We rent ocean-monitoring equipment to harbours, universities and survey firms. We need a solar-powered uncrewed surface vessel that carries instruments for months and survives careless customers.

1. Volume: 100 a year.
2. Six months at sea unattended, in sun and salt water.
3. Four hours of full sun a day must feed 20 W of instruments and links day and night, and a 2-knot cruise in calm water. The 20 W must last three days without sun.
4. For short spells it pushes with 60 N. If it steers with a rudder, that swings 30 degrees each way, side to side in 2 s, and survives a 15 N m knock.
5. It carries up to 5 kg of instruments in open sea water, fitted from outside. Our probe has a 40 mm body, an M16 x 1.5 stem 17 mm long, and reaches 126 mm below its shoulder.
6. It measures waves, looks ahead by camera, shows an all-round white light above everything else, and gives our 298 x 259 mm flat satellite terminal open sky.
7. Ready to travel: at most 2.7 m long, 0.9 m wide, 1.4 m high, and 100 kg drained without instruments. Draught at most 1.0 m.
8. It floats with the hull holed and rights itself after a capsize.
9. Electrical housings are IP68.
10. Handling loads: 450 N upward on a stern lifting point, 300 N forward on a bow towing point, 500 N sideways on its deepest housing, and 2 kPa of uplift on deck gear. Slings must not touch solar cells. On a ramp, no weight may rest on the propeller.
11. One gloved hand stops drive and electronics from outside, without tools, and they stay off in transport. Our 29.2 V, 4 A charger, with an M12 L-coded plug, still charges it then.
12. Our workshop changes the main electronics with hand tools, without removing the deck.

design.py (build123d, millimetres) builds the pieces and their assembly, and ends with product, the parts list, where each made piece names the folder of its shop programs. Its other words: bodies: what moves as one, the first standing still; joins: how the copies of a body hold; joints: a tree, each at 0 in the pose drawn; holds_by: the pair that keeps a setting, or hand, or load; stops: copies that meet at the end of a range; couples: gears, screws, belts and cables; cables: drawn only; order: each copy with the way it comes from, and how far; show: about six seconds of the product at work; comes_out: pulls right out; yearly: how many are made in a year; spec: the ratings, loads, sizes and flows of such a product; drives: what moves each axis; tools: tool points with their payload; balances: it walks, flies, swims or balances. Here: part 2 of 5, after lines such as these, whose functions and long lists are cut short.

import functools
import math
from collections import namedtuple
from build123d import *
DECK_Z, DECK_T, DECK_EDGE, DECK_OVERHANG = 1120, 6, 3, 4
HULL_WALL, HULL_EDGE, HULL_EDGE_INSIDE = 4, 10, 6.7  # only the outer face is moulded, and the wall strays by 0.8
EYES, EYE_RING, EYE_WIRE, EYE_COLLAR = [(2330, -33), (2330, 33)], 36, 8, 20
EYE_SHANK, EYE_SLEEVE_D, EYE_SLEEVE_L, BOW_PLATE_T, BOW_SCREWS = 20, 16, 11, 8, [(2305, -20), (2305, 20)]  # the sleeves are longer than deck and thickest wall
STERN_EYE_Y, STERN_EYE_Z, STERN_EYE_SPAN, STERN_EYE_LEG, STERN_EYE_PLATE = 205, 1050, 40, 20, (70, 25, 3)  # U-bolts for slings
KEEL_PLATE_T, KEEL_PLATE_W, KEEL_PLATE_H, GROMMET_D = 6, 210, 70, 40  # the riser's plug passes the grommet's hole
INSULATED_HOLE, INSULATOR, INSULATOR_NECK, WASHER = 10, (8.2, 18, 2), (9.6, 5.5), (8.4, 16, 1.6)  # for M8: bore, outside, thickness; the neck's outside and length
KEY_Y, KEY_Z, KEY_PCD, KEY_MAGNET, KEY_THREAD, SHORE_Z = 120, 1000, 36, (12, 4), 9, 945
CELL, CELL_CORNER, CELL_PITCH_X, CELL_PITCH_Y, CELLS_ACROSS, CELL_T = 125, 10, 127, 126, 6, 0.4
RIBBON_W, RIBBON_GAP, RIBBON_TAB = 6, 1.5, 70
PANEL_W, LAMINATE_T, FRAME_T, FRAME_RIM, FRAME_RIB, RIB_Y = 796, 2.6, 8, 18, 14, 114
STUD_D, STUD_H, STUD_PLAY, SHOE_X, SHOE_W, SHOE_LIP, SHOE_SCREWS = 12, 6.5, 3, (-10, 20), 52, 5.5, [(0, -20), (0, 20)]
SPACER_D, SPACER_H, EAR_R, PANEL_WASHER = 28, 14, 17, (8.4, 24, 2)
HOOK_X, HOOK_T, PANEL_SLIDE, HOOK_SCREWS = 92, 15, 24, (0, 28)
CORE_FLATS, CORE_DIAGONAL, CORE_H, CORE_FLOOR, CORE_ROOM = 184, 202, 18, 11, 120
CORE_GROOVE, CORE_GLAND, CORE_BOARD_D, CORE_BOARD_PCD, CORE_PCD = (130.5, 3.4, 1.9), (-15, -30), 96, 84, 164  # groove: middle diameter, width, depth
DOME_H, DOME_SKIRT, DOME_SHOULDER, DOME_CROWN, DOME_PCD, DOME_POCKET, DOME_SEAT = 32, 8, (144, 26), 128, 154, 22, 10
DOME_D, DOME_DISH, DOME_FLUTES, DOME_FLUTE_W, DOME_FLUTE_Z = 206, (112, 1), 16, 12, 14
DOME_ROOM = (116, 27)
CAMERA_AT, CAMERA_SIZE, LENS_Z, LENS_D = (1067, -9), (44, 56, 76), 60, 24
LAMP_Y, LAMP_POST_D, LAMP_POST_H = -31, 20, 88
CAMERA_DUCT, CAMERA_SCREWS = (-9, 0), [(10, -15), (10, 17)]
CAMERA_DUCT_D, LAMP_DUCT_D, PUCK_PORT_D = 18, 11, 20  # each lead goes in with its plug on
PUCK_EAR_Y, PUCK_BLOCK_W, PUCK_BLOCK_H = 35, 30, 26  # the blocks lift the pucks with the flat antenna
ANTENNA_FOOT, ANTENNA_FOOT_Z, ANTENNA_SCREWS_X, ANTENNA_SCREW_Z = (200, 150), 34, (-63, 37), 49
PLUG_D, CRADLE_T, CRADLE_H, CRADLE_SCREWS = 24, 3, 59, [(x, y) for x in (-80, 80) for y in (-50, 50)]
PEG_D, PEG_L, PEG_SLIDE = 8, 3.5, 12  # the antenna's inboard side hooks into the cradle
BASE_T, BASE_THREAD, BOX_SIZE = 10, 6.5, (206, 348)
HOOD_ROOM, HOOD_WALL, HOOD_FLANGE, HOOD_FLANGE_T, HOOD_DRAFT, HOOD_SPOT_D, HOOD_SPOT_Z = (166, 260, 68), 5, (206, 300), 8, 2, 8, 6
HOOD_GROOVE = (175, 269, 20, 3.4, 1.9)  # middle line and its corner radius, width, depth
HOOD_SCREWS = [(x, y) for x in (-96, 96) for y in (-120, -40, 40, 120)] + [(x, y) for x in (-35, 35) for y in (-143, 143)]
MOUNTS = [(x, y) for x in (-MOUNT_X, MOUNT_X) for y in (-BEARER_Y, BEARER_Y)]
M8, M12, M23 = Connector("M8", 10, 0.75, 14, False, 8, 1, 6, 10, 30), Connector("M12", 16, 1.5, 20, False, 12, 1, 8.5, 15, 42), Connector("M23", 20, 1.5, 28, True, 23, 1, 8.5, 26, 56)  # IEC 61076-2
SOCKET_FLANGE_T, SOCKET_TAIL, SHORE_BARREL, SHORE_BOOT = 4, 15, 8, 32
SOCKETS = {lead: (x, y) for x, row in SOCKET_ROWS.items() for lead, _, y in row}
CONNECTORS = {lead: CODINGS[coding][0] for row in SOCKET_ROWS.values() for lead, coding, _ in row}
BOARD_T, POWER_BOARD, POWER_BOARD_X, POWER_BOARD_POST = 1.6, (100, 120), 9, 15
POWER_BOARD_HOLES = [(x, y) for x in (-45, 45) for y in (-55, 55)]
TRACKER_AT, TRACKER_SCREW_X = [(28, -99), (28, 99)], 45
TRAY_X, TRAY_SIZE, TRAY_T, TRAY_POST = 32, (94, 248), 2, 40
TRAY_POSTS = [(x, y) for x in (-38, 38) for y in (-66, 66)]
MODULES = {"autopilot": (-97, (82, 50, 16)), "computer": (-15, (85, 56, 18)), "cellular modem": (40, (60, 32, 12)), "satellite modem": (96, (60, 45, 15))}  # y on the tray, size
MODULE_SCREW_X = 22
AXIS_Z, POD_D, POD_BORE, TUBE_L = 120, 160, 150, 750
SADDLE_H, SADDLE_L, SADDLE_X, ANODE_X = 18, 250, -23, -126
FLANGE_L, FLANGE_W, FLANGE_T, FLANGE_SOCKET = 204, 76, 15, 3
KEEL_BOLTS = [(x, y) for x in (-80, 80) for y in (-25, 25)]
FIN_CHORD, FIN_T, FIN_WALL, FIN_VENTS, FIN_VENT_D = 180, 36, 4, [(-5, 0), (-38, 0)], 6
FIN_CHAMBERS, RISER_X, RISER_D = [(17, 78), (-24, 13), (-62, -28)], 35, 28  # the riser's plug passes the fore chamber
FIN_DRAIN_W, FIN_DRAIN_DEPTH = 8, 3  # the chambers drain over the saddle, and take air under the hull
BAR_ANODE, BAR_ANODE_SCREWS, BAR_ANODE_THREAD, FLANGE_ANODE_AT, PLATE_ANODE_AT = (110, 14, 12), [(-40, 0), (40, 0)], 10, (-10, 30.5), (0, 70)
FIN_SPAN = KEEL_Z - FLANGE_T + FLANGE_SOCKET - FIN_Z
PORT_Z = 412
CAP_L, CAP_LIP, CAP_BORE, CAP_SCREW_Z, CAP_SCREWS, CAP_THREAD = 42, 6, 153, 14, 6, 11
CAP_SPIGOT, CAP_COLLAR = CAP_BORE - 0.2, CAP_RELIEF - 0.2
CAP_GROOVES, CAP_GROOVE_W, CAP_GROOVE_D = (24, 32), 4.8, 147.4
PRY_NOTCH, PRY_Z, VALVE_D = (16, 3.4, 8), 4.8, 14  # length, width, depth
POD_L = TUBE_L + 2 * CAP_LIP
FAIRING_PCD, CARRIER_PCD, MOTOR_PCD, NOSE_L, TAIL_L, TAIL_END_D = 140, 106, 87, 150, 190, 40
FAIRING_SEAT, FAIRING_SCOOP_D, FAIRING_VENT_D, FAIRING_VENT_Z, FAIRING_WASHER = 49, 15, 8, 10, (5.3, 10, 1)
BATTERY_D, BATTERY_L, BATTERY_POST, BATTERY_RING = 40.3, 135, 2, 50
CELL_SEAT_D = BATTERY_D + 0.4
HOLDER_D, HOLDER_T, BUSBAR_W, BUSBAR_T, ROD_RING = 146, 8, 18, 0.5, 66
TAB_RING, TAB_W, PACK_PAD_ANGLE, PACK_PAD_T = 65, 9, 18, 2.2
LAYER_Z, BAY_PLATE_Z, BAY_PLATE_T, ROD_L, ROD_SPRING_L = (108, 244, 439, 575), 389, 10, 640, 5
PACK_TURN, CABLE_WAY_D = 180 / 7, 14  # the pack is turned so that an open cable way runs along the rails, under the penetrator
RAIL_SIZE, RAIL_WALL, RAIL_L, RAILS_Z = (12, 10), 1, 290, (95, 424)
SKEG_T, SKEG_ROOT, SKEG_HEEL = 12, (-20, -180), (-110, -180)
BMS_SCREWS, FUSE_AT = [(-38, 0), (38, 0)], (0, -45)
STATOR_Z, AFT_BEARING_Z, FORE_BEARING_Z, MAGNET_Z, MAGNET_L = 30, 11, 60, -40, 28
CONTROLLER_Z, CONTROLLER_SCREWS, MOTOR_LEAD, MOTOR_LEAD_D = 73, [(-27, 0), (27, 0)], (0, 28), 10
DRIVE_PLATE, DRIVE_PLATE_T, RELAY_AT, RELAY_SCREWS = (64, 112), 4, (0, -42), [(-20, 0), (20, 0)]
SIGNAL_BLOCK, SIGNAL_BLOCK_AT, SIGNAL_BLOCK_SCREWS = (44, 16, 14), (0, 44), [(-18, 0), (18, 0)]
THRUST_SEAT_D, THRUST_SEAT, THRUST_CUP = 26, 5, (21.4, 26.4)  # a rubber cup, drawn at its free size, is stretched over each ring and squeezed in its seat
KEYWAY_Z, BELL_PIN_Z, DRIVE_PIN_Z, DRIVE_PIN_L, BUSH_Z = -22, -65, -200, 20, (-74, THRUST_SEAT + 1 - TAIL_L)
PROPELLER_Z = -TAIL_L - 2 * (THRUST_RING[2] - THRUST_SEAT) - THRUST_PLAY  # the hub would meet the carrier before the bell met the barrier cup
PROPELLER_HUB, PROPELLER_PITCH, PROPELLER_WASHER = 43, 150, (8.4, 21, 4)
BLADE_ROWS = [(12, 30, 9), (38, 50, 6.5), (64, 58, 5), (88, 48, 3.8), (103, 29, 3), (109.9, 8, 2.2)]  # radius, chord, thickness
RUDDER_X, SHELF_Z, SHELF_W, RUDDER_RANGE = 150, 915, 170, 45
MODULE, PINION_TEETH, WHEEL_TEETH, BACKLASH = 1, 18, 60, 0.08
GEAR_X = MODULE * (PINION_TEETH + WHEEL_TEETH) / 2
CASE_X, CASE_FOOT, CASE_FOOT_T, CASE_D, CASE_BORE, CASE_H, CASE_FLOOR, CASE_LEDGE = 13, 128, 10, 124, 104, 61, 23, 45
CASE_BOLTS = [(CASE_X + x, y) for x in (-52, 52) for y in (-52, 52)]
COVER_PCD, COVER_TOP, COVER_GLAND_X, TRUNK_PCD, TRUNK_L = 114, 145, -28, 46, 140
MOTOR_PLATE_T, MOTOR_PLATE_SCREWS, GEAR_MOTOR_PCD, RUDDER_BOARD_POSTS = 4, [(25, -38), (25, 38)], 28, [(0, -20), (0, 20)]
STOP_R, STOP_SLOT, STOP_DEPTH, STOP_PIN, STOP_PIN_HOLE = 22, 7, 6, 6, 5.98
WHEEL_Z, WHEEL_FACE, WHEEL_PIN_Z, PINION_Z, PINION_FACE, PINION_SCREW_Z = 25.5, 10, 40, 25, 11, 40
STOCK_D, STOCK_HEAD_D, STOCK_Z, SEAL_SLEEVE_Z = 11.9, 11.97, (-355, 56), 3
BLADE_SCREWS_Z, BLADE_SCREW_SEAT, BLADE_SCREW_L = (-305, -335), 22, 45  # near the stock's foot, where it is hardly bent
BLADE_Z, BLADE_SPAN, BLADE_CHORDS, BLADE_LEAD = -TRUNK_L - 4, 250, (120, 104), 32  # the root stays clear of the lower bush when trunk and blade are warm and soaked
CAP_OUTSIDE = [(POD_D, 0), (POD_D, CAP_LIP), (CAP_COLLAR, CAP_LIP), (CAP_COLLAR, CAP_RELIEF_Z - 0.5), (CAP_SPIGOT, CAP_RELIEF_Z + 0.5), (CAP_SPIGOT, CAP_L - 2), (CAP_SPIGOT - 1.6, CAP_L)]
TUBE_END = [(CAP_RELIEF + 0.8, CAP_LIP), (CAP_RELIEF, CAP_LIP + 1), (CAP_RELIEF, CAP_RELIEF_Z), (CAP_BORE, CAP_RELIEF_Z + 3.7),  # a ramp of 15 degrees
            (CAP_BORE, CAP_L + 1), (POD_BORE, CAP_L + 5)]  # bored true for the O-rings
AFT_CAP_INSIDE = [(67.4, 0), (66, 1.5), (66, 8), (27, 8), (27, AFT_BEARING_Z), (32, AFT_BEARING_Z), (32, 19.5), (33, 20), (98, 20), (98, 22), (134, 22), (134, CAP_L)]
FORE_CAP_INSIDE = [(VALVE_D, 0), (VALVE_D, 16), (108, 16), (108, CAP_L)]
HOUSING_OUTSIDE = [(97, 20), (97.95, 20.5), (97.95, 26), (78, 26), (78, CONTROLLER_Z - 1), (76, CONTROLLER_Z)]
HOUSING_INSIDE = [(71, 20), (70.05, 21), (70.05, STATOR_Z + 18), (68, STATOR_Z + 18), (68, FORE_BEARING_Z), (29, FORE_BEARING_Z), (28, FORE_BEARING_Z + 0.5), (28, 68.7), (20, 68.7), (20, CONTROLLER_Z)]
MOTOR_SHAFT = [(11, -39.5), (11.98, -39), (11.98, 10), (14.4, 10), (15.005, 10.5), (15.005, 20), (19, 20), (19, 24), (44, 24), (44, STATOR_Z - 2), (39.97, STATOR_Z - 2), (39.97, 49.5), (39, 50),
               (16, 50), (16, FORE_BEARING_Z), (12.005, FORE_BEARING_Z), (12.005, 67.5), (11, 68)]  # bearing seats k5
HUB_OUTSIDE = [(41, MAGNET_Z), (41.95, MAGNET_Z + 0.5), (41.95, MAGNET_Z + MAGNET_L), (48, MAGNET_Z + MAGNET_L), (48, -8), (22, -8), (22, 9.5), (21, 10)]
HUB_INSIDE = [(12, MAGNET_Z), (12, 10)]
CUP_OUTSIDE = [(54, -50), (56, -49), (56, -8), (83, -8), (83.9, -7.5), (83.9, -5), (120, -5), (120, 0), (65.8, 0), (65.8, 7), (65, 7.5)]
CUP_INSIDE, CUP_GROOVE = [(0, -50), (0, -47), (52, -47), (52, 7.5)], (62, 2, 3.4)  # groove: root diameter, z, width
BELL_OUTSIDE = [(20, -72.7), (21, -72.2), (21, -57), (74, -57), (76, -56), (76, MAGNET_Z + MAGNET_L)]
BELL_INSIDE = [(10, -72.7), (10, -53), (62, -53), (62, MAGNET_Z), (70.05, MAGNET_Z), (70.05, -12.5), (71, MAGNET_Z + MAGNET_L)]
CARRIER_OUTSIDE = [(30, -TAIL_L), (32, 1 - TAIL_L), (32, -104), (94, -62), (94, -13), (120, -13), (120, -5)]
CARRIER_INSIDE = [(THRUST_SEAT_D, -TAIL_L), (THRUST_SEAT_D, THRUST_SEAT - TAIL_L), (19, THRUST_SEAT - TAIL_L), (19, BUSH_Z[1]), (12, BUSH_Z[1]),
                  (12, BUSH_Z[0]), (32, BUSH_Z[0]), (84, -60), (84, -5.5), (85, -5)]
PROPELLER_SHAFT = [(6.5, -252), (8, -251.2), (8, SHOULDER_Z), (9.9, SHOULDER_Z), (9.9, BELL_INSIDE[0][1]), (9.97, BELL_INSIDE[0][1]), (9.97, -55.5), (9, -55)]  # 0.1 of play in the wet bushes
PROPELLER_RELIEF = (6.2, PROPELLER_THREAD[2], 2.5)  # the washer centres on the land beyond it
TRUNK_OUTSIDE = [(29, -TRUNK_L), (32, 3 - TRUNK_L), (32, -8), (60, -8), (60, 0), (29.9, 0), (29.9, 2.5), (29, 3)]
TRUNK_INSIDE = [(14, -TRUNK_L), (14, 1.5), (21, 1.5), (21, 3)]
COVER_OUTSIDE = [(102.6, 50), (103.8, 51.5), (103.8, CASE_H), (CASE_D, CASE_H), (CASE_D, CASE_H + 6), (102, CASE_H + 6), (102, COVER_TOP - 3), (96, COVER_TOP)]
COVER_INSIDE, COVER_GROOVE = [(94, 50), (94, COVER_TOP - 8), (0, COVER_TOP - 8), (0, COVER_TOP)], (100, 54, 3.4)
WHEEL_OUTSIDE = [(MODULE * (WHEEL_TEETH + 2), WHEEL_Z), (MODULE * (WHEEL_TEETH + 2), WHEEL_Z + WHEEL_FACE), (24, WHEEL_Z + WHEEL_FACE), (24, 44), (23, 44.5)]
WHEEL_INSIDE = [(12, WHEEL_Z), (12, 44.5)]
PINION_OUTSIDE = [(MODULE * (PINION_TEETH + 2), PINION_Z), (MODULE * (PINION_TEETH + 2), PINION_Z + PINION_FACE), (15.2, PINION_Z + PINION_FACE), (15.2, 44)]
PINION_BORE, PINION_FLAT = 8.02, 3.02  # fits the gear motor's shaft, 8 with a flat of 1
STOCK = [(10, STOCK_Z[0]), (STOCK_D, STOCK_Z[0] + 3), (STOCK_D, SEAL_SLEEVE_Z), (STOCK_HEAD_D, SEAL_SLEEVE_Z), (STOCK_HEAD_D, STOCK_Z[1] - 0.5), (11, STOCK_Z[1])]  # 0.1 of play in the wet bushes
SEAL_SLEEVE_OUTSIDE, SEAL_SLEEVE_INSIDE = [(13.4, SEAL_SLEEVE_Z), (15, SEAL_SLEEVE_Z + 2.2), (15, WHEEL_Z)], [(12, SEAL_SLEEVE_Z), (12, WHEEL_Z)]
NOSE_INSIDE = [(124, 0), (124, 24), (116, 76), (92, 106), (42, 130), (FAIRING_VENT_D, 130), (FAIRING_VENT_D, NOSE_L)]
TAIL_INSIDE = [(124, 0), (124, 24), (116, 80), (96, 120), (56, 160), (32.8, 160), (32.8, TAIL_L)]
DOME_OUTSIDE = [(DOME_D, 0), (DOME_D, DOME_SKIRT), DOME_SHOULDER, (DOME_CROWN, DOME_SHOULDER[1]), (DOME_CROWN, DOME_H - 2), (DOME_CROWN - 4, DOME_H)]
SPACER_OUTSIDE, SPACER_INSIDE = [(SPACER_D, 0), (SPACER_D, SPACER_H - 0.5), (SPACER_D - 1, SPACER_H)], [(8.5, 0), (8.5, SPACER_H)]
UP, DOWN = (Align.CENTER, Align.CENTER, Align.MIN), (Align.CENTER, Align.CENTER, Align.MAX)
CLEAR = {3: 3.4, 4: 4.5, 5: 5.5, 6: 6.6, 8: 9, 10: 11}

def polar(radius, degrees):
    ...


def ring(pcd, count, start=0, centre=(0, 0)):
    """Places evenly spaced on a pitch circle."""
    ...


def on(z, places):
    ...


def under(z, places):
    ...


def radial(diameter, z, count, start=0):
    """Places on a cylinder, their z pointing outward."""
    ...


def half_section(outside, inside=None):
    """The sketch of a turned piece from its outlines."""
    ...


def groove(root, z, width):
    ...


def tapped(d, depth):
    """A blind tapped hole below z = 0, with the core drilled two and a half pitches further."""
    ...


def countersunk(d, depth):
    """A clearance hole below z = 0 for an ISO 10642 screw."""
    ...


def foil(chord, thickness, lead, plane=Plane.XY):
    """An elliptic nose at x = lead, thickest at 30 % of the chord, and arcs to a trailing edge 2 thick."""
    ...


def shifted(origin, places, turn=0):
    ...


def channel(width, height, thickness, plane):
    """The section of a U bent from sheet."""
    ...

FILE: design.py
def shoe_outline():
    with BuildSketch() as sketch:
        with Locations((SHOE_X[0], 0)):
            RectangleRounded(SHOE_X[1] - SHOE_X[0], SHOE_W, 3, align=(Align.MIN, Align.CENTER))
    return sketch.sketch


def shoe_slot(d):
    """Open toward -x, with play for the hull's growth in the sun."""
    with BuildSketch() as sketch:
        SlotCenterPoint((SHOE_X[0], 0), (STUD_PLAY / 2, 0), d + STUD_PLAY)
    return sketch.sketch


def make_panel_shoe():
    """Stands on the deck, and its lips slide under the washer of a stud."""
    with BuildPart() as shoe:
        extrude(shoe_outline(), amount=SPACER_H)
        extrude(shoe_slot(STUD_D), amount=SPACER_H, mode=Mode.SUBTRACT)
        extrude(Pos(0, 0, SHOE_LIP) * shoe_slot(PANEL_WASHER[1]), amount=SPACER_H, mode=Mode.SUBTRACT)
        with Locations(*SHOE_SCREWS):
            Hole(2)
    return shoe.part


def make_panel_spacer():
    with BuildPart() as spacer:
        revolve(half_section(SPACER_OUTSIDE, SPACER_INSIDE), axis=Axis.Z)
    return spacer.part


HOOK_HOLE_PLACES = [Pos(x, SPACER_H, HOOK_T / 2) * Rot(-90, 0, 0) for x in HOOK_SCREWS]


def hook_outline():
    toe = -DECK_T - 0.3
    with BuildSketch() as sketch:
        Polygon((-20, 0), (-8, 0), (-8, -20), (26, -20), (26, toe - 3), (20, toe), (8, toe), (8, 0), (38, 0), (38, SPACER_H), (-20, SPACER_H), align=None)
    return sketch.sketch


def make_panel_hook():
    """Its toe slides under the deck and holds the panel's aft end down; x is forward, y up."""
    with BuildPart() as hook:
        extrude(hook_outline(), amount=HOOK_T)
        with Locations(*HOOK_HOLE_PLACES):
            add(tapped(4, SPACER_H), mode=Mode.SUBTRACT)
    return hook.part


def make_laminate(length, junction, eyelets=()):
    with BuildPart() as laminate:
        with BuildSketch():
            RectangleRounded(length, PANEL_W, 6)
            for eyelet in eyelets:
                with Locations(eyelet):
                    Circle(CLEAR[5] / 2, mode=Mode.SUBTRACT)
        extrude(amount=LAMINATE_T)
        with Locations(junction):
            Box(60, 44, 14, align=DOWN)  # potted junction box
    return laminate.part


def make_cells(rows):
    """Strings of six cells across the boat, linked at alternate ends by bus ribbons."""
    edge = ((CELLS_ACROSS - 1) * CELL_PITCH_Y + CELL) / 2 + RIBBON_GAP
    links = {1: [(k, k + 1) for k in range(0, rows, 2)], -1: [(0, 0), *[(k, k + 1) for k in range(1, rows - 1, 2)], (rows - 1, rows - 1)]}  # side: first and last string of each ribbon
    with BuildSketch() as cell:
        Rectangle(CELL, CELL)
        chamfer(cell.vertices(), CELL_CORNER)
    with BuildPart() as cells:
        with BuildSketch():
            with GridLocations(CELL_PITCH_X, CELL_PITCH_Y, rows, CELLS_ACROSS):
                add(cell.sketch)
            with GridLocations(CELL_PITCH_X, 0, rows, 1):
                Rectangle(CELL - 2 * CELL_CORNER - 10, (CELLS_ACROSS - 1) * CELL_PITCH_Y)
            with GridLocations(CELL_PITCH_X, 0, rows, 1):
                Rectangle(RIBBON_TAB, 2 * edge)
            for side, ribbons in links.items():
                for first, last in ribbons:
                    with Locations(((first + last + 1 - rows) / 2 * CELL_PITCH_X, side * (edge + RIBBON_W / 2))):
                        Rectangle((last - first) * CELL_PITCH_X + CELL - 2 * CELL_CORNER, RIBBON_W)
        extrude(amount=CELL_T)
    return cells.part


# ---------------------------------------------------------------- midship gear

def core_outline():
    with BuildSketch() as sketch:
        Rectangle(CORE_FLATS, CORE_FLATS)
        Rectangle(CORE_DIAGONAL, CORE_DIAGONAL, rotation=45, mode=Mode.INTERSECT)
        fillet(sketch.vertices(), 40)
    return sketch.sketch


def make_core_base():
    with BuildPart() as base:
        extrude(core_outline(), amount=CORE_H)
        with Locations((0, 0, CORE_FLOOR)):
            Cylinder(CORE_ROOM / 2, CORE_H, align=UP, mode=Mode.SUBTRACT)
        middle, width, depth = CORE_GROOVE
        revolve(half_section([(middle + width, CORE_H - depth), (middle + width, CORE_H)], [(middle - width, CORE_H - depth), (middle - width, CORE_H)]), axis=Axis.Z, mode=Mode.SUBTRACT)
        with Locations(*on(CORE_H, ring(DOME_PCD, 4)), *under(0, ring(CORE_PCD, 4, 45))):
            add(tapped(5, 12), mode=Mode.SUBTRACT)
        with Locations(*on(CORE_FLOOR, ring(CORE_BOARD_PCD, 3, 60))):
            add(tapped(3, 7), mode=Mode.SUBTRACT)
        with Locations(CORE_GLAND):
            Hole(6)
    return base.part


def dome_pockets():
    with BuildSketch(Plane.XY.offset(DOME_SEAT)) as sketch:
        with PolarLocations(DOME_PCD / 2 + DOME_POCKET / 2, 4):
            SlotCenterToCenter(DOME_POCKET, DOME_POCKET)
    return sketch.sketch


def dome_flutes():
    """Three between each two screw pockets; the ribs of the slope stand between them."""
    root = DOME_SHOULDER[0] / 2 + 1
    with BuildSketch(Plane.XY.offset(DOME_FLUTE_Z)) as sketch:
        with Locations(*[Rot(0, 0, 360 * k / DOME_FLUTES) * Pos((root + DOME_D / 2) / 2, 0) for k in range(DOME_FLUTES) if k % 4]):
            SlotOverall(DOME_D / 2 - root, DOME_FLUTE_W)
    return sketch.sketch


def make_dome():
    with BuildPart() as dome:
        revolve(half_section(DOME_OUTSIDE, [(DOME_ROOM[0], 0), DOME_ROOM, (0, DOME_ROOM[1]), (0, DOME_H)]), axis=Axis.Z)
        extrude(core_outline(), amount=DOME_H, mode=Mode.INTERSECT)
        extrude(dome_pockets(), amount=DOME_H, mode=Mode.SUBTRACT)
        extrude(dome_flutes(), amount=DOME_H, mode=Mode.SUBTRACT)
        with Locations((0, 0, DOME_H)):  # leaves a rim round the crown
            Cylinder(DOME_DISH[0] / 2, DOME_DISH[1], align=DOWN, mode=Mode.SUBTRACT)
        with Locations(*ring(DOME_PCD, 4)):
            Hole(CLEAR[5] / 2)
    return dome.part


def make_core_cover():
    """The white shade over the sensing board; the beacon shines through its middle."""
    outside, height = DOME_ROOM[0] - 1, CORE_H - CORE_FLOOR + DOME_ROOM[1] - 0.2
    with BuildPart() as cover:
        revolve(half_section([(outside, 0), (outside, height - 3), (outside - 6, height)], [(outside - 4, 0), (outside - 4, height - 4), (outside - 8, height - 2), (12, height - 2), (12, height)]), axis=Axis.Z)
    return cover.part


def make_core_board():
    with BuildPart() as board:
        Cylinder(CORE_BOARD_D / 2, BOARD_T, align=UP)
        with Locations(*ring(CORE_BOARD_PCD, 3, 60)):
            Hole(1.6)
    return board.part


CAMERA_BORE, CAMERA_THREAD, LAMP_STUD, LAMP_THREAD = 40, 14, (12, 1), 14  # the lamp's stud: size and pitch
CAMERA_SET_SCREW = Pos(11, CAMERA_SIZE[1] / 2, LENS_Z) * Rot(-90, 0, 0)


def make_camera_housing():
    (length, width, height), post = CAMERA_SIZE, Pos(0, LAMP_Y) * Rot(0, 0, 90)
    with BuildPart() as housing:
        with BuildSketch() as sketch:
            RectangleRounded(length, width, 5)
            with Locations(post):
                Circle(LAMP_POST_D / 2)
            fillet(sketch.vertices().sort_by_distance((0, -width / 2))[:2], 6.5)
        extrude(amount=height)
        with Locations(post):
            Cylinder(LAMP_POST_D / 2, LAMP_POST_H, align=UP)
        with Locations(Pos(length / 2, 0, LENS_Z) * Rot(0, 90, 0)):
            Cylinder(LENS_D / 2 + 0.05, CAMERA_BORE, align=DOWN, mode=Mode.SUBTRACT)
        with Locations(CAMERA_DUCT):
            Cylinder(CAMERA_DUCT_D / 2, LENS_Z, align=UP, mode=Mode.SUBTRACT)
        with Locations((0, LAMP_Y, LAMP_POST_H)):
            Cylinder(LAMP_DUCT_D / 2, LAMP_POST_H, align=DOWN, mode=Mode.SUBTRACT)
            Cylinder(LAMP_STUD[0] / 2, LAMP_THREAD, align=DOWN, mode=Mode.SUBTRACT)
        with Locations(CAMERA_SET_SCREW):
            Cylinder(2, width / 2, align=DOWN, mode=Mode.SUBTRACT)
        with Locations(*under(0, CAMERA_SCREWS)):
            add(tapped(5, CAMERA_THREAD), mode=Mode.SUBTRACT)
    return housing.part


def make_puck_block():
    """Stands between a puck and the deck, and its middle hole takes the puck's leads."""
    with BuildPart() as block:
        with BuildSketch():
            SlotOverall(2 * PUCK_EAR_Y + 12, PUCK_BLOCK_W, rotation=90)
            Circle(PUCK_PORT_D / 2, mode=Mode.SUBTRACT)
            with Locations((0, -PUCK_EAR_Y), (0, PUCK_EAR_Y)):
                Circle(CLEAR[4] / 2, mode=Mode.SUBTRACT)
        extrude(amount=PUCK_BLOCK_H)
    return block.part


def peg_slots():
    """Down from the cradle's edge and forward to the pegs' places; x is forward, y up."""
    with BuildSketch() as sketch:
        for x in ANTENNA_SCREWS_X:
            SlotCenterPoint((x - PEG_SLIDE / 2, ANTENNA_SCREW_Z), (x, ANTENNA_SCREW_Z), PEG_D + 0.4)
            SlotCenterPoint((x - PEG_SLIDE, CRADLE_H), (x - PEG_SLIDE, ANTENNA_SCREW_Z), PEG_D + 0.4)
    return sketch.sketch


def make_antenna_cradle():
    with BuildPart() as cradle:
        extrude(channel(ANTENNA_FOOT[1] + 2 * CRADLE_T, CRADLE_H, CRADLE_T, Plane.YZ), amount=ANTENNA_FOOT[0] / 2, both=True)
        Hole(PLUG_D / 2)
        with Locations(*CRADLE_SCREWS):
            Hole(CLEAR[5] / 2)
        with Locations(*[Pos(x, 0, ANTENNA_SCREW_Z) * Rot(90, 0, 0) for x in ANTENNA_SCREWS_X]):
            Hole(CLEAR[5] / 2)
        extrude(Plane.XZ * peg_slots(), amount=ANTENNA_FOOT[1], dir=(0, -1, 0), mode=Mode.SUBTRACT)
    return cradle.part


# ---------------------------------------------------------------- electronics box

POWER_BOARD_POSTS = shifted((POWER_BOARD_X, 0), POWER_BOARD_HOLES)
TRACKER_SCREWS = [p for at in TRACKER_AT for p in shifted(at, [(-TRACKER_SCREW_X, 0), (TRACKER_SCREW_X, 0)])]
MODULE_SCREWS = [(side * MODULE_SCREW_X, y) for y, _ in MODULES.values() for side in (1, -1)]
BASE_BLIND_HOLES = POWER_BOARD_POSTS + shifted((TRAY_X, 0), TRAY_POSTS) + TRACKER_SCREWS


def hood_groove():
    length, width, corner, slot, _ = HOOD_GROOVE
    with BuildSketch() as sketch:
        RectangleRounded(length + slot, width + slot, corner + slot / 2)
        RectangleRounded(length - slot, width - slot, corner - slot / 2, mode=Mode.SUBTRACT)
    return sketch.sketch


def make_box_base():
    with BuildPart() as base:
        with BuildSketch():
            RectangleRounded(*BOX_SIZE, 20)
        extrude(amount=-BASE_T)
        extrude(hood_groove(), amount=-HOOD_GROOVE[4], mode=Mode.SUBTRACT)
        for d, places in ((4, HOOD_SCREWS), (CLEAR[6], MOUNTS), *[(CONNECTORS[lead].wall, [at]) for lead, at in SOCKETS.items()]):
            with Locations(*places):
                Hole(d / 2)
        with Locations(*BASE_BLIND_HOLES):
            add(tapped(3, BASE_THREAD), mode=Mode.SUBTRACT)
    return base.part


def hood_form(grow, stock=0):
    """The hood's room, or its outside if grown by the wall; stock lengthens it below the flange face."""
    length, width, height = HOOD_ROOM
    spread = 2 * grow + 2 * stock * math.tan(math.radians(HOOD_DRAFT))
    with BuildPart() as form:
        with BuildSketch(Plane.XY.offset(-stock)):
            RectangleRounded(length + spread, width + spread, 15 + spread / 2)
        extrude(amount=height + grow + stock, taper=HOOD_DRAFT)
        fillet(form.edges().group_by(Axis.Z)[-1], 4 + grow)
    return form.part


def hood_casting(stock=0):
    spread = 2 * stock * math.tan(math.radians(HOOD_DRAFT))
    with BuildPart() as casting:
        with BuildSketch(Plane.XY.offset(-stock)):
            RectangleRounded(HOOD_FLANGE[0] + spread, HOOD_FLANGE[1] + spread, 26 + spread / 2)
        extrude(amount=HOOD_FLANGE_T + stock, taper=HOOD_DRAFT)
        add(hood_form(HOOD_WALL))
        fillet(casting.faces().filter_by(Plane.XY).sort_by(Axis.Z)[1].inner_wires()[0].edges(), 3)
        add(hood_form(0, stock), mode=Mode.SUBTRACT)
    return casting.part


def make_box_hood():
    with BuildPart() as hood:
        add(hood_casting())
        with Locations(*HOOD_SCREWS):
            Hole(CLEAR[4] / 2)
        with Locations(*on(HOOD_SPOT_Z, HOOD_SCREWS)):
            Cylinder(HOOD_SPOT_D / 2, 3, align=UP, mode=Mode.SUBTRACT)  # spot faces
    return hood.part


def make_tray():
    with BuildPart() as tray:
        with BuildSketch():
            RectangleRounded(*TRAY_SIZE, 12)
            with Locations(*TRAY_POSTS, *MODULE_SCREWS):
                Circle(CLEAR[3] / 2, mode=Mode.SUBTRACT)
        extrude(amount=TRAY_T)
    return tray.part


def make_power_board():
    with BuildPart() as board:
        Box(*POWER_BOARD, BOARD_T, align=UP)
        with Locations(*POWER_BOARD_HOLES):
            Hole(1.6)
    return board.part


# ---------------------------------------------------------------- keel

def fin_section():
    with BuildSketch() as section:
        add(foil(FIN_CHORD, FIN_T, FIN_CHORD / 2))
        for low, high in FIN_CHAMBERS:
            with BuildSketch(mode=Mode.SUBTRACT) as chamber:
                add(foil(FIN_CHORD, FIN_T, FIN_CHORD / 2))
                with Locations((low, 0)):
                    Rectangle(high - low, FIN_T + 2, align=(Align.MIN, Align.CENTER), mode=Mode.INTERSECT)
                for side in (1, -1):
                    add(Pos(0, side * FIN_WALL) * foil(FIN_CHORD, FIN_T, FIN_CHORD / 2), mode=Mode.INTERSECT)
                fillet(chamber.vertices().filter_by(lambda v: not low + 0.1 < v.X < high - 0.1), 1.5)
    return section.sketch


def make_fin():
    with BuildPart() as fin:
        extrude(fin_section(), amount=FIN_SPAN, dir=(0, 0, 1))
    return fin.part


def fin_drains():
    """Grooves in a flange's bolting face, from each chamber's hole to the side that has no anode."""
    with BuildSketch() as sketch:
        with Locations(*shifted((0, -FLANGE_W / 4), [(RISER_X, 0), *FIN_VENTS])):
            SlotCenterToCenter(FLANGE_W / 2, FIN_DRAIN_W, rotation=90)
    return sketch.sketch


def make_keel_flange():
    with BuildPart() as flange:
        with BuildSketch():
            RectangleRounded(FLANGE_L, FLANGE_W, 18)
        extrude(amount=FLANGE_T)
        extrude(foil(FIN_CHORD + 1, FIN_T + 0.8, FIN_CHORD / 2 + 0.5, Plane.XY.offset(FLANGE_T)), amount=FLANGE_SOCKET, dir=(0, 0, -1), mode=Mode.SUBTRACT)
        with BuildSketch(Plane.XY.offset(FLANGE_T)):  # the socket's tail is as wide as its cutter needs
            SlotCenterPoint((-FIN_CHORD / 2 + 12, 0), (-FIN_CHORD / 2, 0), 5)
        extrude(amount=-FLANGE_SOCKET, mode=Mode.SUBTRACT)
        with Locations(*KEEL_BOLTS):
            Hole(INSULATED_HOLE / 2)
        with Locations(*on(FLANGE_T, shifted(FLANGE_ANODE_AT, BAR_ANODE_SCREWS))):
            add(tapped(4, BAR_ANODE_THREAD), mode=Mode.SUBTRACT)
        with Locations((RISER_X, 0)):
            Hole(RISER_D / 2)
        with Locations(*FIN_VENTS):  # the fin's chambers breathe while it is welded, and drain after anodising
            Hole(FIN_VENT_D / 2)
        extrude(fin_drains(), amount=FIN_DRAIN_DEPTH, dir=(0, 0, 1), mode=Mode.SUBTRACT)
    return flange.part


SADDLE_THREAD, ANODE_THREAD, PENETRATOR_D = 15.5, 11, 16


def make_saddle():
    with BuildPart() as saddle:
        with BuildSketch():
            with Locations((SADDLE_X, 0)):
                RectangleRounded(SADDLE_L, FLANGE_W, 18)
        extrude(amount=-POD_D / 4)
        with Locations((0, 0, -SADDLE_H - POD_D / 2)):
            Cylinder(POD_D / 2, 2 * SADDLE_L, rotation=(0, 90, 0), mode=Mode.SUBTRACT)
        with Locations(*KEEL_BOLTS):
            add(tapped(8, SADDLE_THREAD), mode=Mode.SUBTRACT)
        with Locations((ANODE_X, 0)):
            add(tapped(6, ANODE_THREAD), mode=Mode.SUBTRACT)
        with Locations((RISER_X, 0)):
            Hole(PENETRATOR_D / 2)
    return saddle.part


# ---------------------------------------------------------------- pod

CAP_SCREW_PLACES = radial(POD_D, CAP_SCREW_Z, CAP_SCREWS) + radial(POD_D, POD_L - CAP_SCREW_Z, CAP_SCREWS)
BATTERIES = [(0, 0), *ring(2 * BATTERY_RING, 7, 90)]
VALLEYS = ring(2 * ROD_RING, 7, -90)
RODS, CABLE_WAYS = [VALLEYS[k] for k in (0, 2, 5)], [VALLEYS[k] for k in (1, 3, 4, 6)]
ARC_TAB, TEE_TAB = (ring(2 * TAB_RING, 7, -90)[k] for k in (6, 1))
ROD_HOLES = shifted((0, 0), RODS, -PACK_TURN)  # in the fore cap, which faces aft


def make_pod_tube():
    with BuildPart() as tube:
        revolve(half_section([(POD_D, CAP_LIP), (POD_D, CAP_LIP + TUBE_L)], TUBE_END + [(d, POD_L - z) for d, z in TUBE_END[::-1]]), axis=Axis.Z)
        with Locations(*CAP_SCREW_PLACES):
            add(countersunk(4, 6), mode=Mode.SUBTRACT)
        with Locations(*radial(POD_D, PORT_Z, 1, 90)):
            Cylinder(PENETRATOR_D / 2, 16, mode=Mode.SUBTRACT)
    return tube.part


def make_cable_rail():
    """Glued along the tube's roof, it guides the pack in; the aft one carries the riser's cores."""
    with BuildPart() as rail:
        with BuildSketch():
            Rectangle(*RAIL_SIZE)
            offset(amount=-RAIL_WALL, mode=Mode.SUBTRACT)
        extrude(amount=RAIL_L)
    return rail.part


def pod_cap(inside):
    with BuildPart() as cap:
        revolve(half_section(CAP_OUTSIDE, inside), axis=Axis.Z)
        for z in CAP_GROOVES:
            revolve(groove(CAP_GROOVE_D, z, CAP_GROOVE_W), axis=Axis.Z, mode=Mode.SUBTRACT)
        with BuildSketch(*radial(POD_D, PRY_Z, 2, 90)):  # a blade in each levers against the tube's end
            SlotOverall(*PRY_NOTCH[:2], rotation=90)
        extrude(amount=-PRY_NOTCH[2], mode=Mode.SUBTRACT)
        with Locations(*radial(CAP_COLLAR, CAP_SCREW_Z, CAP_SCREWS)):
            add(tapped(4, CAP_THREAD), mode=Mode.SUBTRACT)
        with Locations(*under(0, ring(FAIRING_PCD, 4, 45))):
            add(tapped(5, 12), mode=Mode.SUBTRACT)
    return cap.part


def make_aft_cap():
    with BuildPart() as cap:
        add(pod_cap(AFT_CAP_INSIDE))
        with Locations(*under(0, ring(CARRIER_PCD, 4, 45))):
            add(tapped(5, 14), mode=Mode.SUBTRACT)
        with Locations(*on(HOUSING_OUTSIDE[0][1], ring(MOTOR_PCD, 4))):
            add(tapped(4, 8), mode=Mode.SUBTRACT)
    return cap.part


def make_fore_cap():
    with BuildPart() as cap:
        add(pod_cap(FORE_CAP_INSIDE))
        with Locations(*on(CAP_L, ROD_HOLES)):
            add(tapped(5, 16), mode=Mode.SUBTRACT)
    return cap.part

def fairing(side, inside):
    """Turned from bar, its side a curve in the xz plane; it floods through two vents."""
    with BuildPart() as shell:
        with BuildSketch(Plane.XZ):
            with BuildLine():
                add(side)
                Polyline(side @ 1, (0, (side @ 1).Y), (0, 0), side @ 0)
            make_face()
        revolve(axis=Axis.Z)
        revolve(half_section(inside), axis=Axis.Z, mode=Mode.SUBTRACT)
        with Locations(*on(FAIRING_SEAT, ring(FAIRING_PCD, 4, 45))):
            Hole(CLEAR[5] / 2)
            Cylinder(FAIRING_SCOOP_D / 2, TAIL_L, align=UP, mode=Mode.SUBTRACT)
        with Locations(*radial(0, FAIRING_VENT_Z, 1, 90)):
            Hole(FAIRING_VENT_D / 2)
    return shell.part


def nose_side():
    return EllipticalCenterArc((0, 0), POD_D / 2, NOSE_L, arc_size=88)


def tail_side():
    return TangentArc((POD_D / 2, 0), (TAIL_END_D / 2, TAIL_L), tangent=(0, 1))


def make_nose_fairing():
    return fairing(nose_side(), NOSE_INSIDE)


def make_tail_fairing():
    return fairing(tail_side(), TAIL_INSIDE)


def skeg_outline():
    """x is down, y aft."""
    side = tail_side()
    with BuildSketch() as sketch:
        Polygon(*[(x, -z) for x, z in ((0, SKEG_ROOT[0]), (POD_D / 2, SKEG_ROOT[0]), (AXIS_Z, SKEG_HEEL[0]), (AXIS_Z, SKEG_HEEL[1]), (0, SKEG_ROOT[1]))], align=None)
        fillet(sketch.vertices().group_by(Axis.X)[-1], 10)
        with Locations(side.arc_center):
            Circle(side.radius, mode=Mode.SUBTRACT)
    return sketch.sketch


def make_skeg():
    """Welded under the tail fairing, it takes the ground before the propeller does."""
    with BuildPart() as skeg:
        extrude(skeg_outline(), amount=SKEG_T, dir=(0, 0, 1))
    return skeg.part


def cable_ways():
    """Open to the rim, so that the leads are laid in and the pack slides over the riser's."""
    with BuildSketch() as sketch:
        for x, y in CABLE_WAYS:
            SlotCenterPoint((1.1 * x, 1.1 * y), (x, y), CABLE_WAY_D)
    return sketch.sketch


def make_cell_holder():
    with BuildPart() as holder:
        Cylinder(HOLDER_D / 2, HOLDER_T, align=UP)
        with Locations(*on(BATTERY_POST, BATTERIES)):
            Cylinder(CELL_SEAT_D / 2, HOLDER_T, align=UP, mode=Mode.SUBTRACT)
            Hole(10)
        with Locations(*RODS):
            Hole(CLEAR[5] / 2)
        extrude(cable_ways(), amount=HOLDER_T, mode=Mode.SUBTRACT)
    return holder.part


def busbar(first, count, spoke, tab=None):
    """Joins count cells of the ring, and with a spoke the middle one too; its tab is bolted to the next layer's, or to a lead."""
    step = 360 / 7
    with BuildPart() as bar:
        with BuildSketch():
            with BuildLine(mode=Mode.PRIVATE) as line:
                CenterArc((0, 0), BATTERY_RING, 90 + first * step, (count - 1) * step)
            SlotArc(line.wires()[0], BUSBAR_W)
            if spoke:
                with Locations(Rot(0, 0, 90 + 5 * step) * Pos(BATTERY_RING / 2 - 2, 0)):
                    SlotCenterToCenter(BATTERY_RING - 4, BUSBAR_W)
            if tab:
                SlotCenterPoint(Vector(*tab) * (BATTERY_RING + TAB_RING) / 2 / TAB_RING, tab, TAB_W)
                with Locations(tab):
                    Circle(1.6, mode=Mode.SUBTRACT)
        extrude(amount=BUSBAR_T)
    return bar.part


def make_arc_busbar():
    return busbar(0, 4, False, ARC_TAB)


def make_tee_busbar():
    return busbar(4, 3, True, TEE_TAB)


def make_bridge_busbar():
    return busbar(0, 7, True)


def make_bay_plate():
    with BuildPart() as plate:
        Cylinder(HOLDER_D / 2, BAY_PLATE_T, align=UP)
        for d, places in ((CLEAR[5], RODS), (4, [*BMS_SCREWS, FUSE_AT])):
            with Locations(*places):
                Hole(d / 2)
        extrude(cable_ways(), amount=BAY_PLATE_T, mode=Mode.SUBTRACT)
    return plate.part


def make_motor_housing():
    with BuildPart() as housing:
        revolve(half_section(HOUSING_OUTSIDE, HOUSING_INSIDE), axis=Axis.Z)
        with Locations(*ring(MOTOR_PCD, 4)):
            Hole(CLEAR[4] / 2)
        with Locations((*MOTOR_LEAD, CONTROLLER_Z)):
            Cylinder(MOTOR_LEAD_D / 2, CONTROLLER_Z - FORE_BEARING_Z, align=DOWN, mode=Mode.SUBTRACT)
        with Locations(*on(CONTROLLER_Z, CONTROLLER_SCREWS)):
            add(tapped(3, 7), mode=Mode.SUBTRACT)
    return housing.part


DRIVE_PLATE_THREADS = shifted(RELAY_AT, RELAY_SCREWS) + shifted(SIGNAL_BLOCK_AT, SIGNAL_BLOCK_SCREWS)


def make_drive_plate():
    """Lies under the motor controller, and carries the relay and the signal block beside it."""
    with BuildPart() as plate:
        with BuildSketch():
            RectangleRounded(*DRIVE_PLATE, 10)
        extrude(amount=DRIVE_PLATE_T)
        for d, places in ((CLEAR[3], CONTROLLER_SCREWS), (3, DRIVE_PLATE_THREADS), (MOTOR_LEAD_D, [MOTOR_LEAD])):
            with Locations(*places):
                Hole(d / 2)
    return plate.part


KEY_SIZE, KEY_L, KEY_SEAT, KEYWAY_W = 4, 16, 3.5, 3.97  # DIN 6885 key 4 x 4 on a shaft of 12, keyway P9

HUB_KEYWAY = (KEY_SIZE + 0.03, KEY_SEAT + KEY_SIZE + 0.3)  # width, and depth from the axis


def make_motor_shaft():
    with BuildPart() as shaft:
        revolve(half_section(MOTOR_SHAFT), axis=Axis.Z)
        with BuildSketch(Plane.YZ.offset(KEY_SEAT)):
            with Locations((0, KEYWAY_Z)):
                SlotOverall(KEY_L + 0.2, KEYWAY_W, rotation=90)
        extrude(amount=KEY_SIZE, mode=Mode.SUBTRACT)
        with Locations(*under(MOTOR_SHAFT[0][1], [(0, 0)])):
            add(tapped(4, 10), mode=Mode.SUBTRACT)
    return shaft.part


def make_magnet_hub():
    with BuildPart() as hub:
        revolve(half_section(HUB_OUTSIDE, HUB_INSIDE), axis=Axis.Z)
        Box(HUB_KEYWAY[1], HUB_KEYWAY[0], 100, align=(Align.MIN, Align.CENTER, Align.CENTER), mode=Mode.SUBTRACT)
    return hub.part


def make_barrier_cup():
    with BuildPart() as cup:
        revolve(half_section(CUP_OUTSIDE, CUP_INSIDE), axis=Axis.Z)
        revolve(groove(*CUP_GROOVE), axis=Axis.Z, mode=Mode.SUBTRACT)
        with Locations(*ring(CARRIER_PCD, 4, 45)):
            Hole(CLEAR[5] / 2)
    return cup.part


def make_magnet_bell():
    with BuildPart() as bell:
        revolve(half_section(BELL_OUTSIDE, BELL_INSIDE), axis=Axis.Z)
        with Locations(*radial(0, BELL_PIN_Z, 1)):
            Hole(1.5)
    return bell.part


CARRIER_FLOOD_Z, CARRIER_FLOOD_D = -36, 12


def make_shaft_carrier():
    with BuildPart() as carrier:
        revolve(half_section(CARRIER_OUTSIDE, CARRIER_INSIDE), axis=Axis.Z)
        with Locations(*ring(CARRIER_PCD, 4, 45)):
            Hole(CLEAR[5] / 2)
        with Locations(*radial(0, CARRIER_FLOOD_Z, 1), *radial(0, CARRIER_FLOOD_Z, 1, 90)):
            Hole(CARRIER_FLOOD_D / 2)  # water for the bushes
    return carrier.part


def make_propeller_shaft():
    with BuildPart() as shaft:
        revolve(half_section(PROPELLER_SHAFT), axis=Axis.Z)
        revolve(groove(*PROPELLER_RELIEF), axis=Axis.Z, mode=Mode.SUBTRACT)
        for z, d in ((BELL_PIN_Z, 3), (DRIVE_PIN_Z, 4)):
            with Locations(*radial(0, z, 1)):
                Hole(d / 2)
    return shaft.part


def make_propeller():
    """Two right-handed blades of constant pitch; z = 0 is the hub's forward face."""
    with BuildPart() as blade:
        for radius, chord, thickness in BLADE_ROWS:
            with BuildSketch(Plane((0, -radius, -PROPELLER_HUB / 2), x_dir=(1, 0, 0), z_dir=(0, -1, 0))):
                Ellipse(chord / 2, thickness / 2, rotation=math.degrees(math.atan(PROPELLER_PITCH / (2 * math.pi * radius))))
        loft()
    with BuildPart() as propeller:
        revolve(half_section([(30, -PROPELLER_HUB), (38, -PROPELLER_HUB + 10), (39, 0)]), axis=Axis.Z)
        with PolarLocations(0, 2):
            add(blade.part)
        Hole(5.1)
        Cylinder(THRUST_SEAT_D / 2, THRUST_SEAT, align=DOWN, mode=Mode.SUBTRACT)
        Box(DRIVE_PIN_L + 1, 4.3, PROPELLER_Z - DRIVE_PIN_Z + 2, align=DOWN, mode=Mode.SUBTRACT)  # slot of the drive pin
    return propeller.part


# ---------------------------------------------------------------- steering

def make_trunk():
    with BuildPart() as trunk:
        revolve(half_section(TRUNK_OUTSIDE, TRUNK_INSIDE), axis=Axis.Z)
        with Locations(*ring(TRUNK_PCD, 3)):
            Hole(CLEAR[4] / 2)
    return trunk.part


SEAL_BORE = [(30, 3), (24, 20), (16, CASE_FLOOR)]  # diameter and depth from below: the trunk's pilot, two lip seals, the stock
STOP_ANGLE = RUDDER_RANGE - math.degrees((STOP_SLOT - STOP_PIN) / 2 / STOP_R)


def make_gear_case():
    with BuildPart() as case:
        with BuildSketch():
            with Locations((CASE_X, 0)):
                RectangleRounded(CASE_FOOT, CASE_FOOT, 12)
        extrude(amount=CASE_FOOT_T)
        with Locations((CASE_X, 0)):
            Cylinder(CASE_D / 2, CASE_H, align=UP)
        with Locations((CASE_X, 0, CASE_LEDGE)):
            Cylinder(CASE_BORE / 2, CASE_H, align=UP, mode=Mode.SUBTRACT)
        chamfer(case.faces().sort_by(Axis.Z)[-1].inner_wires()[0].edges(), 1)
        with BuildSketch(Plane.XY.offset(CASE_FLOOR)):
            Circle(WHEEL_OUTSIDE[0][0] / 2 + 3)
            with Locations((GEAR_X, 0)):
                Circle(19)
        extrude(amount=CASE_H, mode=Mode.SUBTRACT)
        with BuildSketch(Plane.XY.offset(CASE_FLOOR)):  # its ends are the hard stops
            with BuildLine(mode=Mode.PRIVATE) as line:
                CenterArc((0, 0), STOP_R, 180 - STOP_ANGLE, 2 * STOP_ANGLE)
            SlotArc(line.wires()[0], STOP_SLOT)
        extrude(amount=-STOP_DEPTH, mode=Mode.SUBTRACT)
        for d, depth in SEAL_BORE:
            Cylinder(d / 2, depth, align=UP, mode=Mode.SUBTRACT)
        with Locations(*CASE_BOLTS):
            Hole(CLEAR[5] / 2)
        with Locations(*on(CASE_H, ring(COVER_PCD, 4, 0, (CASE_X, 0))), *on(CASE_LEDGE, MOTOR_PLATE_SCREWS), *under(0, ring(TRUNK_PCD, 3))):
            add(tapped(4, 11), mode=Mode.SUBTRACT)
    return case.part


def make_case_cover():
    with BuildPart() as cover:
        revolve(half_section(COVER_OUTSIDE, COVER_INSIDE), axis=Axis.Z)
        revolve(groove(*COVER_GROOVE), axis=Axis.Z, mode=Mode.SUBTRACT)
        with Locations(*ring(COVER_PCD, 4)):
            Hole(CLEAR[4] / 2)
        with Locations((COVER_GLAND_X, 0)):
            Hole(6)
    return cover.part


GEAR_MOTOR_SCREWS = ring(GEAR_MOTOR_PCD, 4, 45, (GEAR_X, 0))


def make_motor_plate():
    with BuildPart() as plate:
        with Locations((CASE_X, 0)):
            Cylinder(CASE_BORE / 2 - 0.05, MOTOR_PLATE_T, align=UP)
        for d, places in ((16, [(0, 0)]), (22.1, [(GEAR_X, 0)]), (CLEAR[3], GEAR_MOTOR_SCREWS), (CLEAR[4], MOTOR_PLATE_SCREWS), (3, RUDDER_BOARD_POSTS)):
            with Locations(*places):
                Hole(d / 2)
    return plate.part


def gear_outline(teeth, z):
    """Involute teeth of 20 degrees, the first on +x."""
    pitch, pressure = MODULE * teeth / 2, math.radians(20)
    base, root, tip = pitch * math.cos(pressure), pitch - 1.25 * MODULE, pitch + MODULE

    def half_angle(r):
        roll = math.acos(base / max(r, base))
        return math.degrees((math.pi * MODULE / 2 - BACKLASH) / 2 / pitch + math.tan(pressure) - pressure - math.tan(roll) + roll)

    with BuildSketch(Plane.XY.offset(z)) as outline:
        with BuildLine():
            for k in range(teeth):
                middle = 360 * k / teeth
                for side in (-1, 1):
                    ThreePointArc(*[polar(r, middle + side * half_angle(r)) for r in (root, pitch, tip)])
                Line(polar(tip, middle - half_angle(tip)), polar(tip, middle + half_angle(tip)))
                Line(polar(root, middle + half_angle(root)), polar(root, middle + 360 / teeth - half_angle(root)))
        make_face()
    return outline.sketch


def make_rudder_wheel():
    with BuildPart() as wheel:
        extrude(gear_outline(WHEEL_TEETH, WHEEL_Z), amount=WHEEL_FACE, dir=(0, 0, 1))
        revolve(half_section(WHEEL_OUTSIDE[2:]), axis=Axis.Z)
        Hole(WHEEL_INSIDE[0][0] / 2)
        with Locations((-STOP_R, 0)):
            Hole(STOP_PIN_HOLE / 2)
        with Locations(*radial(0, WHEEL_PIN_Z, 1, 90)):
            Hole(2)
    return wheel.part


def pinion_bore():
    with BuildSketch(Plane.XY.offset(PINION_Z)) as bore:
        Circle(PINION_BORE / 2)
        with Locations((PINION_FLAT, 0)):
            Rectangle(PINION_BORE, PINION_BORE, align=(Align.MIN, Align.CENTER), mode=Mode.SUBTRACT)
    return bore.sketch


def make_pinion():
    with BuildPart() as pinion:
        extrude(gear_outline(PINION_TEETH, PINION_Z), amount=PINION_FACE, dir=(0, 0, 1))
        revolve(half_section(PINION_OUTSIDE[2:]), axis=Axis.Z)
        extrude(pinion_bore(), amount=PINION_OUTSIDE[-1][1] - PINION_Z, mode=Mode.SUBTRACT)
        with Locations(*radial(0, PINION_SCREW_Z, 1)):
            Cylinder(2, 10, align=UP, mode=Mode.SUBTRACT)
    return pinion.part


ENCODER_MAGNET = (6, 2.5)
BLADE_SCREWS = [place for z in BLADE_SCREWS_Z for place in radial(2 * BLADE_SCREW_SEAT, z, 1)]  # from the leading edge, through the tapped stock


def make_rudder_stock():
    with BuildPart() as stock:
        revolve(half_section(STOCK), axis=Axis.Z)
        with Locations((0, 0, STOCK_Z[1])):
            Cylinder(ENCODER_MAGNET[0] / 2 + 0.05, ENCODER_MAGNET[1], align=DOWN, mode=Mode.SUBTRACT)
        with Locations(*radial(0, WHEEL_PIN_Z, 1, 90)):
            Hole(2)
        with Locations(*BLADE_SCREWS):
            Cylinder(2.5, BLADE_SCREW_L, align=DOWN, mode=Mode.SUBTRACT)
    return stock.part


def make_seal_sleeve():
    """The lip seals run on it, so the stock's tapped holes pass them untouched."""
    with BuildPart() as sleeve:
        revolve(half_section(SEAL_SLEEVE_OUTSIDE, SEAL_SLEEVE_INSIDE), axis=Axis.Z)
    return sleeve.part


def make_rudder_blade():
    root, tip = BLADE_CHORDS
    with BuildPart() as blade:
        loft([foil(root, 0.16 * root, BLADE_LEAD, Plane.XY.offset(BLADE_Z)), foil(tip, 0.16 * tip, BLADE_LEAD - 2, Plane.XY.offset(BLADE_Z - BLADE_SPAN))])
        with Locations((0, 0, STOCK_Z[0] - 2)):
            Cylinder(STOCK_D / 2 + 0.15, BLADE_SPAN, align=UP, mode=Mode.SUBTRACT)
        with Locations(*BLADE_SCREWS):
            Cylinder(2.65, BLADE_SCREW_L + 2, align=DOWN, mode=Mode.SUBTRACT)
            Cylinder(4.5, BLADE_LEAD, align=UP, mode=Mode.SUBTRACT)
    return blade.part


RUDDER_BOARD, RUDDER_BOARD_X, RUDDER_BOARD_POST, MOTOR_PLUG = (40, 52), -3, 10, (12, -8)


def make_rudder_board():
    with BuildPart() as board:
        with Locations((RUDDER_BOARD_X, 0)):
            Box(*RUDDER_BOARD, BOARD_T, align=UP)
        with Locations(*RUDDER_BOARD_POSTS):
            Hole(1.6)
    return board.part


# ---------------------------------------------------------------- bought parts

def hex_socket(size, z):
    with BuildSketch(Plane.XY.offset(z)) as sketch:
        RegularPolygon(size / 2, 6, major_radius=False)
    return sketch.sketch


@functools.cache
def make_screw(standard, d, length):
    socket = {3: 2.5, 4: 3, 5: 4, 6: 5, 8: 6}[d] if standard == "ISO4762" else {3: 2, 4: 2.5, 5: 3, 6: 4, 8: 5, 10: 6}[d]
    button = {3: 5.7, 4: 7.6, 5: 9.5, 6: 10.5, 8: 14, 10: 17.5}[d]
    cap = {3: 5.5, 4: 7, 5: 8.5, 6: 10, 8: 13, 10: 16}[d]
    head = {"ISO4762": [(d, 0), (cap, 0), (cap, 0.9 * d), (cap - 0.2 * d, d)],
            "ISO7380": [(d, 0), (button, 0), (button, 0.08 * d), (0.9 * button, 0.22 * d), (0.68 * button, 0.42 * d), (0.44 * button, 0.55 * d)],
            "ISO10642": [(d, -0.62 * d), (2.24 * d, 0)], "ISO4026": [(d, 0)]}[standard]
    with BuildPart() as screw:
        revolve(half_section([(d - 1, -length), (d, 0.5 - length), *head]), axis=Axis.Z)
        extrude(hex_socket(d / 2 if standard == "ISO4026" else socket, head[-1][1]), amount=-0.35 * d, mode=Mode.SUBTRACT)
    return screw.part


@functools.cache
def make_locknut(d):
    flats, height, overall = {3: (5.5, 2.4, 4), 4: (7, 3.2, 5), 5: (8, 4.7, 6.2), 6: (10, 5.2, 7), 8: (13, 6.8, 9.2)}[d]
    with BuildPart() as nut:
        extrude(hex_socket(flats, 0), amount=height)
        Cylinder(0.45 * flats, overall, align=UP)
        Hole(d / 2)
    return nut.part


def make_thin_nut(d, flats, height):
    with BuildPart() as nut:
        extrude(hex_socket(flats, 0), amount=height)
        Hole(d / 2)
    return nut.part


def make_key_magnet():
    with BuildPart() as magnet:
        Cylinder(KEY_MAGNET[0] / 2, KEY_MAGNET[1], align=DOWN)
        add(countersunk(3, KEY_MAGNET[1]), mode=Mode.SUBTRACT)
    return magnet.part


@functools.cache
def make_sleeve(bore, outside, length):
    """Washers, spacers, spring stacks, ring magnets and the rings of bearings."""
    with BuildPart() as sleeve:
        Cylinder(outside / 2, length, align=UP)
        Hole(bore / 2)
    return sleeve.part


@functools.cache
def make_pin(d, length):
    """Dowels, spring pins, disc magnets, pads and the reed switch."""
    with BuildPart() as pin:
        Cylinder(d / 2, length, align=UP)
        chamfer(pin.edges().filter_by(GeomType.CIRCLE), 0.25)
    return pin.part


@functools.cache
def make_rod(d, length):
    with BuildPart() as rod:
        Cylinder(d / 2, length, align=DOWN)
        chamfer(rod.edges().sort_by(Axis.Z)[0], 0.6)
    return rod.part


@functools.cache
def make_o_ring(bore, cord):
    with BuildPart() as o_ring:
        Torus((bore + cord) / 2, cord / 2)
    return o_ring.part


def make_hood_seal():
    length, width, corner, _, depth = HOOD_GROOVE
    with BuildPart() as seal:
        with BuildSketch(mode=Mode.PRIVATE) as line:
            RectangleRounded(length, width, corner)
        with BuildSketch(Plane((length / 2, 0, 0), z_dir=(0, 1, 0))):
            Circle(1.25)
        sweep(path=line.wires()[0])
    return seal.part


def make_insulator():
    (bore, outside, thickness), (neck, length) = INSULATOR, INSULATOR_NECK
    with BuildPart() as washer:
        revolve(half_section([(neck, -length), (neck, 0), (outside, 0), (outside, thickness)], [(bore, -length), (bore, thickness)]), axis=Axis.Z)
    return washer.part


@functools.cache
def make_standoff(length):
    with BuildPart() as standoff:
        extrude(hex_socket(5.5, 0), amount=length)
        Cylinder(1.5, 6, align=DOWN)
        with Locations((0, 0, length)):
            Cylinder(1.5, 7, align=DOWN, mode=Mode.SUBTRACT)
    return standoff.part


@functools.cache
def make_gland(d, flats, hexagon, barrel, height, bore):
    with BuildPart() as gland:
        revolve(half_section([(d - 1.4, -7), (d, -6.3), (d, 0), (barrel, 0), (barrel, height - 4), (bore + 2, height)]), axis=Axis.Z)
        extrude(hex_socket(flats, 0), amount=hexagon)
        Hole(bore / 2)
    return gland.part


def make_penetrator():
    """Its potted sleeve reaches through saddle and tube."""
    with BuildPart() as penetrator:
        add(make_gland(PENETRATOR_D, 20, 6, 15, 18, 10.2))
        Cylinder(6.5, SADDLE_H + (POD_D - POD_BORE) / 2, align=DOWN)
        Hole(5.1)
    return penetrator.part


@functools.cache
def make_socket(size):
    """A sealed circular panel socket; its contacts are left out."""
    with BuildPart() as socket:
        revolve(half_section([(size.wall - size.wall_pitch, -SOCKET_TAIL), (size.wall, 0.8 - SOCKET_TAIL), (size.wall, 0), (size.flange, 0), (size.flange, SOCKET_FLANGE_T)]), axis=Axis.Z)
        with Locations((0, 0, SOCKET_FLANGE_T)):
            if size.male:
                Cylinder(size.thread / 2, size.turns, align=UP)
            else:
                Cylinder(size.thread / 2, size.turns + 0.5, align=DOWN, mode=Mode.SUBTRACT)
    return socket.part


@functools.cache
def make_plug(size):
    """A straight plug, moulded on its lead; z = 0 is its socket's flange."""
    grip, body = size.turns + 4, size.ring - 1
    with BuildPart() as plug:
        revolve(half_section([(size.ring, 0), (size.ring, grip), (body, grip), (body, 0.7 * size.length), (0.6 * size.ring, size.length)]), axis=Axis.Z)
        if size.male:
            Cylinder(size.thread / 2, size.turns + 0.5, align=UP, mode=Mode.SUBTRACT)
        else:
            Cylinder(size.thread / 2, size.turns, align=DOWN)
    return plug.part


def make_shore_socket():
    """Goes through the transom from inside; its tail is potted and moulded on its lead, for it stands in the flooding stern."""
    back = -HULL_WALL - SOCKET_FLANGE_T
    with BuildPart() as socket:
        revolve(half_section([(9, back - SHORE_BOOT), (M12.wall, back - SHORE_BOOT / 2), (M12.wall, back), (M12.flange, back), (M12.flange, -HULL_WALL), (M12.wall, -HULL_WALL),
                              (M12.wall, SHORE_BARREL - 0.8), (M12.wall - M12.wall_pitch, SHORE_BARREL)]), axis=Axis.Z)
        with Locations((0, 0, SHORE_BARREL)):
            Cylinder(M12.thread / 2, M12.turns + 0.5, align=DOWN, mode=Mode.SUBTRACT)
    return socket.part


def make_shore_cap():
    with BuildPart() as cap:
        revolve(half_section([(M12.thread - 1, -M12.turns), (M12.thread, 0.5 - M12.turns), (M12.thread, 0), (M12.flange, 0), (M12.flange, 7), (M12.flange - 2, 8)]), axis=Axis.Z)
    return cap.part


def make_grommet():
    with BuildPart() as grommet:
        lip = -KEEL_PLATE_T
        revolve(half_section([(GROMMET_D - 1, lip - 3), (GROMMET_D + 3, lip), (GROMMET_D, lip), (GROMMET_D, 0), (GROMMET_D + 6, 0), (GROMMET_D + 6, 2)], [(10.5, lip - 3), (10.5, 2)]), axis=Axis.Z)
    return grommet.part


@functools.cache
def make_bush(bore):
    with BuildPart() as bush:
        revolve(half_section([(bore + 1.2, -14), (bore + 2, -13.2), (bore + 2, 0), (bore + 8, 0), (bore + 8, 1)], [(bore, -14), (bore, 1)]), axis=Axis.Z)
    return bush.part


def make_lead_bush():
    with BuildPart() as bush:
        revolve(half_section([(MOTOR_LEAD_D - 0.6, -DRIVE_PLATE_T), (MOTOR_LEAD_D, 0.6 - DRIVE_PLATE_T), (MOTOR_LEAD_D, 0), (MOTOR_LEAD_D + 3, 0), (MOTOR_LEAD_D + 3, 1)],
                             [(MOTOR_LEAD_D - 1.6, -DRIVE_PLATE_T), (MOTOR_LEAD_D - 1.6, 1)]), axis=Axis.Z)
    return bush.part


def make_lip_seal():
    with BuildPart() as seal:
        revolve(half_section([(23.3, 0), (24, 0.7), (24, 7), (21.6, 7), (21.6, 2), (19, 2), (19.8, 6), (18.2, 6.6)], [(18, 0), (17.9, 2), (15, 5)]), axis=Axis.Z)
    return seal.part


def make_parallel_key():
    with BuildPart() as key:
        with BuildSketch(Plane.YZ):
            SlotOverall(KEY_L, KEY_SIZE, rotation=90)
        extrude(amount=KEY_SIZE)
    return key.part


def make_eye_bolt():
    with BuildPart() as bolt:
        revolve(half_section([(7, -EYE_SHANK), (8, 0.6 - EYE_SHANK), (8, 0), (EYE_COLLAR, 0), (EYE_COLLAR, 3), (10, 6)]), axis=Axis.Z)
        with Locations(Location((0, 0, EYE_RING / 2 + 0.5), (90, 0, 0))):
            Torus((EYE_RING - EYE_WIRE) / 2, EYE_WIRE / 2)
    return bolt.part


STERN_EYE_LEGS = ring(STERN_EYE_SPAN, 2)
